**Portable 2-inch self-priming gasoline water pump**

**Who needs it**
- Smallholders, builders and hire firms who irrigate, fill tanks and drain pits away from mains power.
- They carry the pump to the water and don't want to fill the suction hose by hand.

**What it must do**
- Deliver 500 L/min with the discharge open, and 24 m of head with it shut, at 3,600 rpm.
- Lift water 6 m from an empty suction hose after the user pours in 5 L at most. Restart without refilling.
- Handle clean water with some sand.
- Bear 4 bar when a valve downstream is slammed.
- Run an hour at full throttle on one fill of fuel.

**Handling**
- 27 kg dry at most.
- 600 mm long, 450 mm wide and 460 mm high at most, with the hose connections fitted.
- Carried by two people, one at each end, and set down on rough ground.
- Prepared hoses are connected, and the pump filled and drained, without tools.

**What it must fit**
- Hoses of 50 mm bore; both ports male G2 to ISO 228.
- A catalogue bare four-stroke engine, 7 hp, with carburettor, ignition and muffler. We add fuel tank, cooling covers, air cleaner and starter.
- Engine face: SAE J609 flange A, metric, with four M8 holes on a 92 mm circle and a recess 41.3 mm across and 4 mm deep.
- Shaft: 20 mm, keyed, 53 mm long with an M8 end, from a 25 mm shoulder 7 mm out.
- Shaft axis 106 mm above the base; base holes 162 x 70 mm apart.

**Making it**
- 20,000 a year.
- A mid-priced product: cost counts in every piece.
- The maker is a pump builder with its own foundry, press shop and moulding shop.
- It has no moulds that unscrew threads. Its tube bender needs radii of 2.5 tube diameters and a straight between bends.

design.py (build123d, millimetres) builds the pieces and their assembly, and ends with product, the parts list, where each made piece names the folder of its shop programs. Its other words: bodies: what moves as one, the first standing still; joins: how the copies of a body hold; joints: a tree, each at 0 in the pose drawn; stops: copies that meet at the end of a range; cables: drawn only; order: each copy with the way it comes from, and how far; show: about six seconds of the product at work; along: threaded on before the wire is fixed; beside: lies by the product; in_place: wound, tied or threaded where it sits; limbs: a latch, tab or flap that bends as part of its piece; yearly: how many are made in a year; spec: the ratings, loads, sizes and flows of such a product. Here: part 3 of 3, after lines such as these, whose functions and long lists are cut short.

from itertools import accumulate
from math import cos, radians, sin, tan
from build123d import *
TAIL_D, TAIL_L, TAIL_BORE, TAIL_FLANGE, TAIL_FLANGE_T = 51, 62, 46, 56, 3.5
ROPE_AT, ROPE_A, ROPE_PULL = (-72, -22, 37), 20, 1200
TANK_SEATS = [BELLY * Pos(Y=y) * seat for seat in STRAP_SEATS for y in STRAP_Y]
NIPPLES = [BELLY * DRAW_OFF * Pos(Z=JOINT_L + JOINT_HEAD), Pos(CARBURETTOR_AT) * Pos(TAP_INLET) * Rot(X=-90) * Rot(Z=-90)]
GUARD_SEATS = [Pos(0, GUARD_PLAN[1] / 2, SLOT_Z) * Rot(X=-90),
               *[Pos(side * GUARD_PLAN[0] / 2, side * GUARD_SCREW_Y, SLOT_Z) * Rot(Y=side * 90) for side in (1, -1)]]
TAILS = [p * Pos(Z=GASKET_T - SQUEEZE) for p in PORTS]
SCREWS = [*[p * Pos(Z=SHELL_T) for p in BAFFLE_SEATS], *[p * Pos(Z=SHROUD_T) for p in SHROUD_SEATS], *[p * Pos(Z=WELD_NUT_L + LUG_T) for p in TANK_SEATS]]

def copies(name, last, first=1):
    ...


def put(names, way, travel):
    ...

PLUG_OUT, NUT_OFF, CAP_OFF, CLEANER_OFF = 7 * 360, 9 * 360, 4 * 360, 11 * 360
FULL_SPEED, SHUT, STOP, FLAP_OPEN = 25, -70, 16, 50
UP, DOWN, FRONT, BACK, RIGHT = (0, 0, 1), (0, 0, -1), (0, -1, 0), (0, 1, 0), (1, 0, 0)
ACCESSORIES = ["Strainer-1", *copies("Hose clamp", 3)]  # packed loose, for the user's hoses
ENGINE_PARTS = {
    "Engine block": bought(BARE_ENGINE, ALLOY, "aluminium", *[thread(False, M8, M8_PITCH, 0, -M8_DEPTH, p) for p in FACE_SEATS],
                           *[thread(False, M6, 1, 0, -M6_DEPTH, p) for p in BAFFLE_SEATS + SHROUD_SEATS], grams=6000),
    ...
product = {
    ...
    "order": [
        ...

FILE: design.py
        {"group": "pump", "steps": [
            {"group": "tank", "steps": [
                {"put": ["Tank bottom-1"]},
                {"group": "straps", "steps": [{"put": copies("Tank strap", 2)}, put(copies("Weld nut", 2), DOWN, 20), put(copies("Weld nut", 4, 3), RIGHT, 20)]},
                put(["@straps"], DOWN, 70),
                put(["Outlet boss-1"], DOWN, 20),
                {"group": "tank top", "steps": [{"put": ["Tank top-1"]}, put(["Filler neck-1"], UP, 10)]},
                put(["@tank top"], UP, 20),
                put(["Fuel nipple-1"], NIPPLES[0].z_axis.direction, 50)]},
            {"put": [f"{name}-1" for name in ENGINE_PARTS] + ["Exhaust nut-2", "Head bolt-2", *copies("Valve cover bolt", 4, 2)]},
            put(["Baffle-1"], FRONT, 130),
            *[put([f"Screw-{n}"], SCREWS[n - 1].z_axis.direction, 20) for n in (1, 2)],
            {"group": "shroud", "steps": [{"put": ["Fan shroud-1"]}, put(copies("Clinch nut", 3), FRONT, 80),
                                          put(["Stop switch-1", "Rocker-1"], BACK, 25)]},
            put(["@shroud"], BACK, 110),

            put(copies("Screw", 6, 3), BACK, 130),
            put(["Starter-1", "Starter handle-1"], BACK, 40),
            put(copies("Starter screw", 3), BACK, 60),
            put(["Muffler guard-1"], UP, 80),
            *[put([f"Guard screw-{n}"], seat.z_axis.direction, 30) for n, seat in enumerate(GUARD_SEATS, 1)],
            put(["@tank"], UP, 140),
            put(copies("Screw", 8, 7), TANK_SEATS[0].z_axis.direction, 60),
            {"put": ["Screw-9"], "path": [13 * TANK_SEATS[2].z_axis.direction, (0, -100, 0)]},
            {"put": ["Screw-10"], "path": [18 * TANK_SEATS[2].z_axis.direction, (0, 0, 110)]},
            {"group": "hose", "steps": [{"put": ["Fuel hose-1"]}, {"put": copies("Hose clip", 2), "along": "Fuel hose-1"}]},
            {"put": ["@hose"], "in_place": "threaded"},  # led behind the shroud; each end is pushed on, and its clip slid over the bead
            put(["Filler screen-1"], UP, 70),
            put(["Air filter-1", *copies("Filter seal", 2)], UP, 100),
            put(["Cleaner cover-1"], UP, 100),
            put(["Cleaner dish-1"], UP, 20),
            put(["Cleaner nut-1", "Fuel cap-1"], UP, 20),
            {"group": "cover", "steps": [{"put": ["Rear cover-1"]}, put(["Seal head-1"], FRONT, 25), put(["Casing O-ring-1"], FRONT, 15)]},
            put(["@cover"], FRONT, 80),
            put(copies("Sealing washer", 4), FRONT, 20),
            put(copies("Cover bolt", 4), FRONT, 70),
            put(["Sleeve-1"], FRONT, 60),
            put(["Shim-1"], FRONT, 30),
            put(["Key-1"], RIGHT, 10),
            {"group": "impeller", "steps": [{"put": ["Impeller-1"]}, put(["Seal seat-1", "Seat cup-1"], BACK, 15), put(["Hub O-ring-1"], FRONT, 10)]},
            put(["@impeller"], FRONT, 40),
            put(["Hub cap-1"], FRONT, 10),
            put(["Sealing washer-5"], FRONT, 10),
            put(["Impeller bolt-1"], FRONT, 30),
            put(["Volute-1"], FRONT, 50),
            put(copies("Volute screw", 2), FRONT, 60),
            put(["Volute O-ring-1"], FRONT, 20),
            put(["Casing-1"], FRONT, 100),
            put(copies("Flange bolt", 4), FRONT, 40)]},
        put(["@pump"], UP, 420),
        {"put": ["Nut-5", "Nut-7"], "path": [(0, 0, 16), (-100, 0, 0)]},
        {"put": ["Nut-6", "Nut-8"], "path": [(0, 0, 16), (180, 0, 0)]},
        put(["Flap valve-1", "Flap weight-1"], FRONT, 20),
        put(["Suction flange-1"], FRONT, 20),
        put(copies("Port bolt", 3), FRONT, 40),
        put(["Elbow gasket-1"], UP, 10),
        put(["Elbow-1"], UP, 20),
        put(copies("Port bolt", 7, 4), UP, 30),
        {"group": "primer", "steps": [{"put": ["Plug-1"]}, put(["Plug O-ring-1"], DOWN, 20)]},
        put(["@primer"], UP, 25),
        {"group": "drain", "steps": [{"put": ["Plug-2"]}, put(["Plug O-ring-2"], BACK, 20)]},
        put(["@drain"], FRONT, 25),
        put(["Tail gasket-1"], FRONT, 15),
        put(["Hose tail-1"], FRONT, 25),
        put(["Wing nut-1"], FRONT, 90),
        put(["Tail gasket-2"], RIGHT, 15),
        put(["Hose tail-2"], RIGHT, 25),
        put(["Wing nut-2"], RIGHT, 90),
        put(ACCESSORIES, UP, 20),
    ],
    "beside": ACCESSORIES,
    "show": [
        {"move": {"priming plug": PLUG_OUT}, "seconds": 1},
        {"move": {"priming plug": 0}, "seconds": 1},
        {"move": {"throttle": FULL_SPEED, "choke": SHUT}, "seconds": 0.5},
        {"move": {"starter": ROPE_PULL / 2, "shaft": 660}, "seconds": 0.6},
        {"move": {"starter": 0, "shaft": 1440, "choke": 0, "flap": FLAP_OPEN}, "seconds": 0.7},
        {"move": {"shaft": 3960}, "seconds": 1.7, "steady": True},
        {"move": {"switch": STOP, "shaft": 4320, "flap": 0}, "seconds": 0.5},
    ],
    "spec": {
        "size": [390, None, 415], "grams": 23500,
        "mates": [["Suction flange-1", "G2"], ["Elbow-1", "G2"], ["Rear cover-1", "PCD 92"]],
        "loads": [{"joint": "shaft", "newton_metres": 14}, {"in": "Casing-1", "bar": 4},
                  *[{"joint": nut, "newton_metres": 10} for nut in ("suction nut", "discharge nut")]],  # hand tight
        "flows": [{"of": "water", "bar": 2.7, "in": (TAILS[0] * Pos(Z=TAIL_L - 3)).position, "out": (TAILS[1] * Pos(Z=TAIL_L - 3)).position,
                   "open": {"flap": FLAP_OPEN}, "shut": {"flap": 0}, "bore": 12}],  # the bore is the width of the ring round the hub cap
    },
}
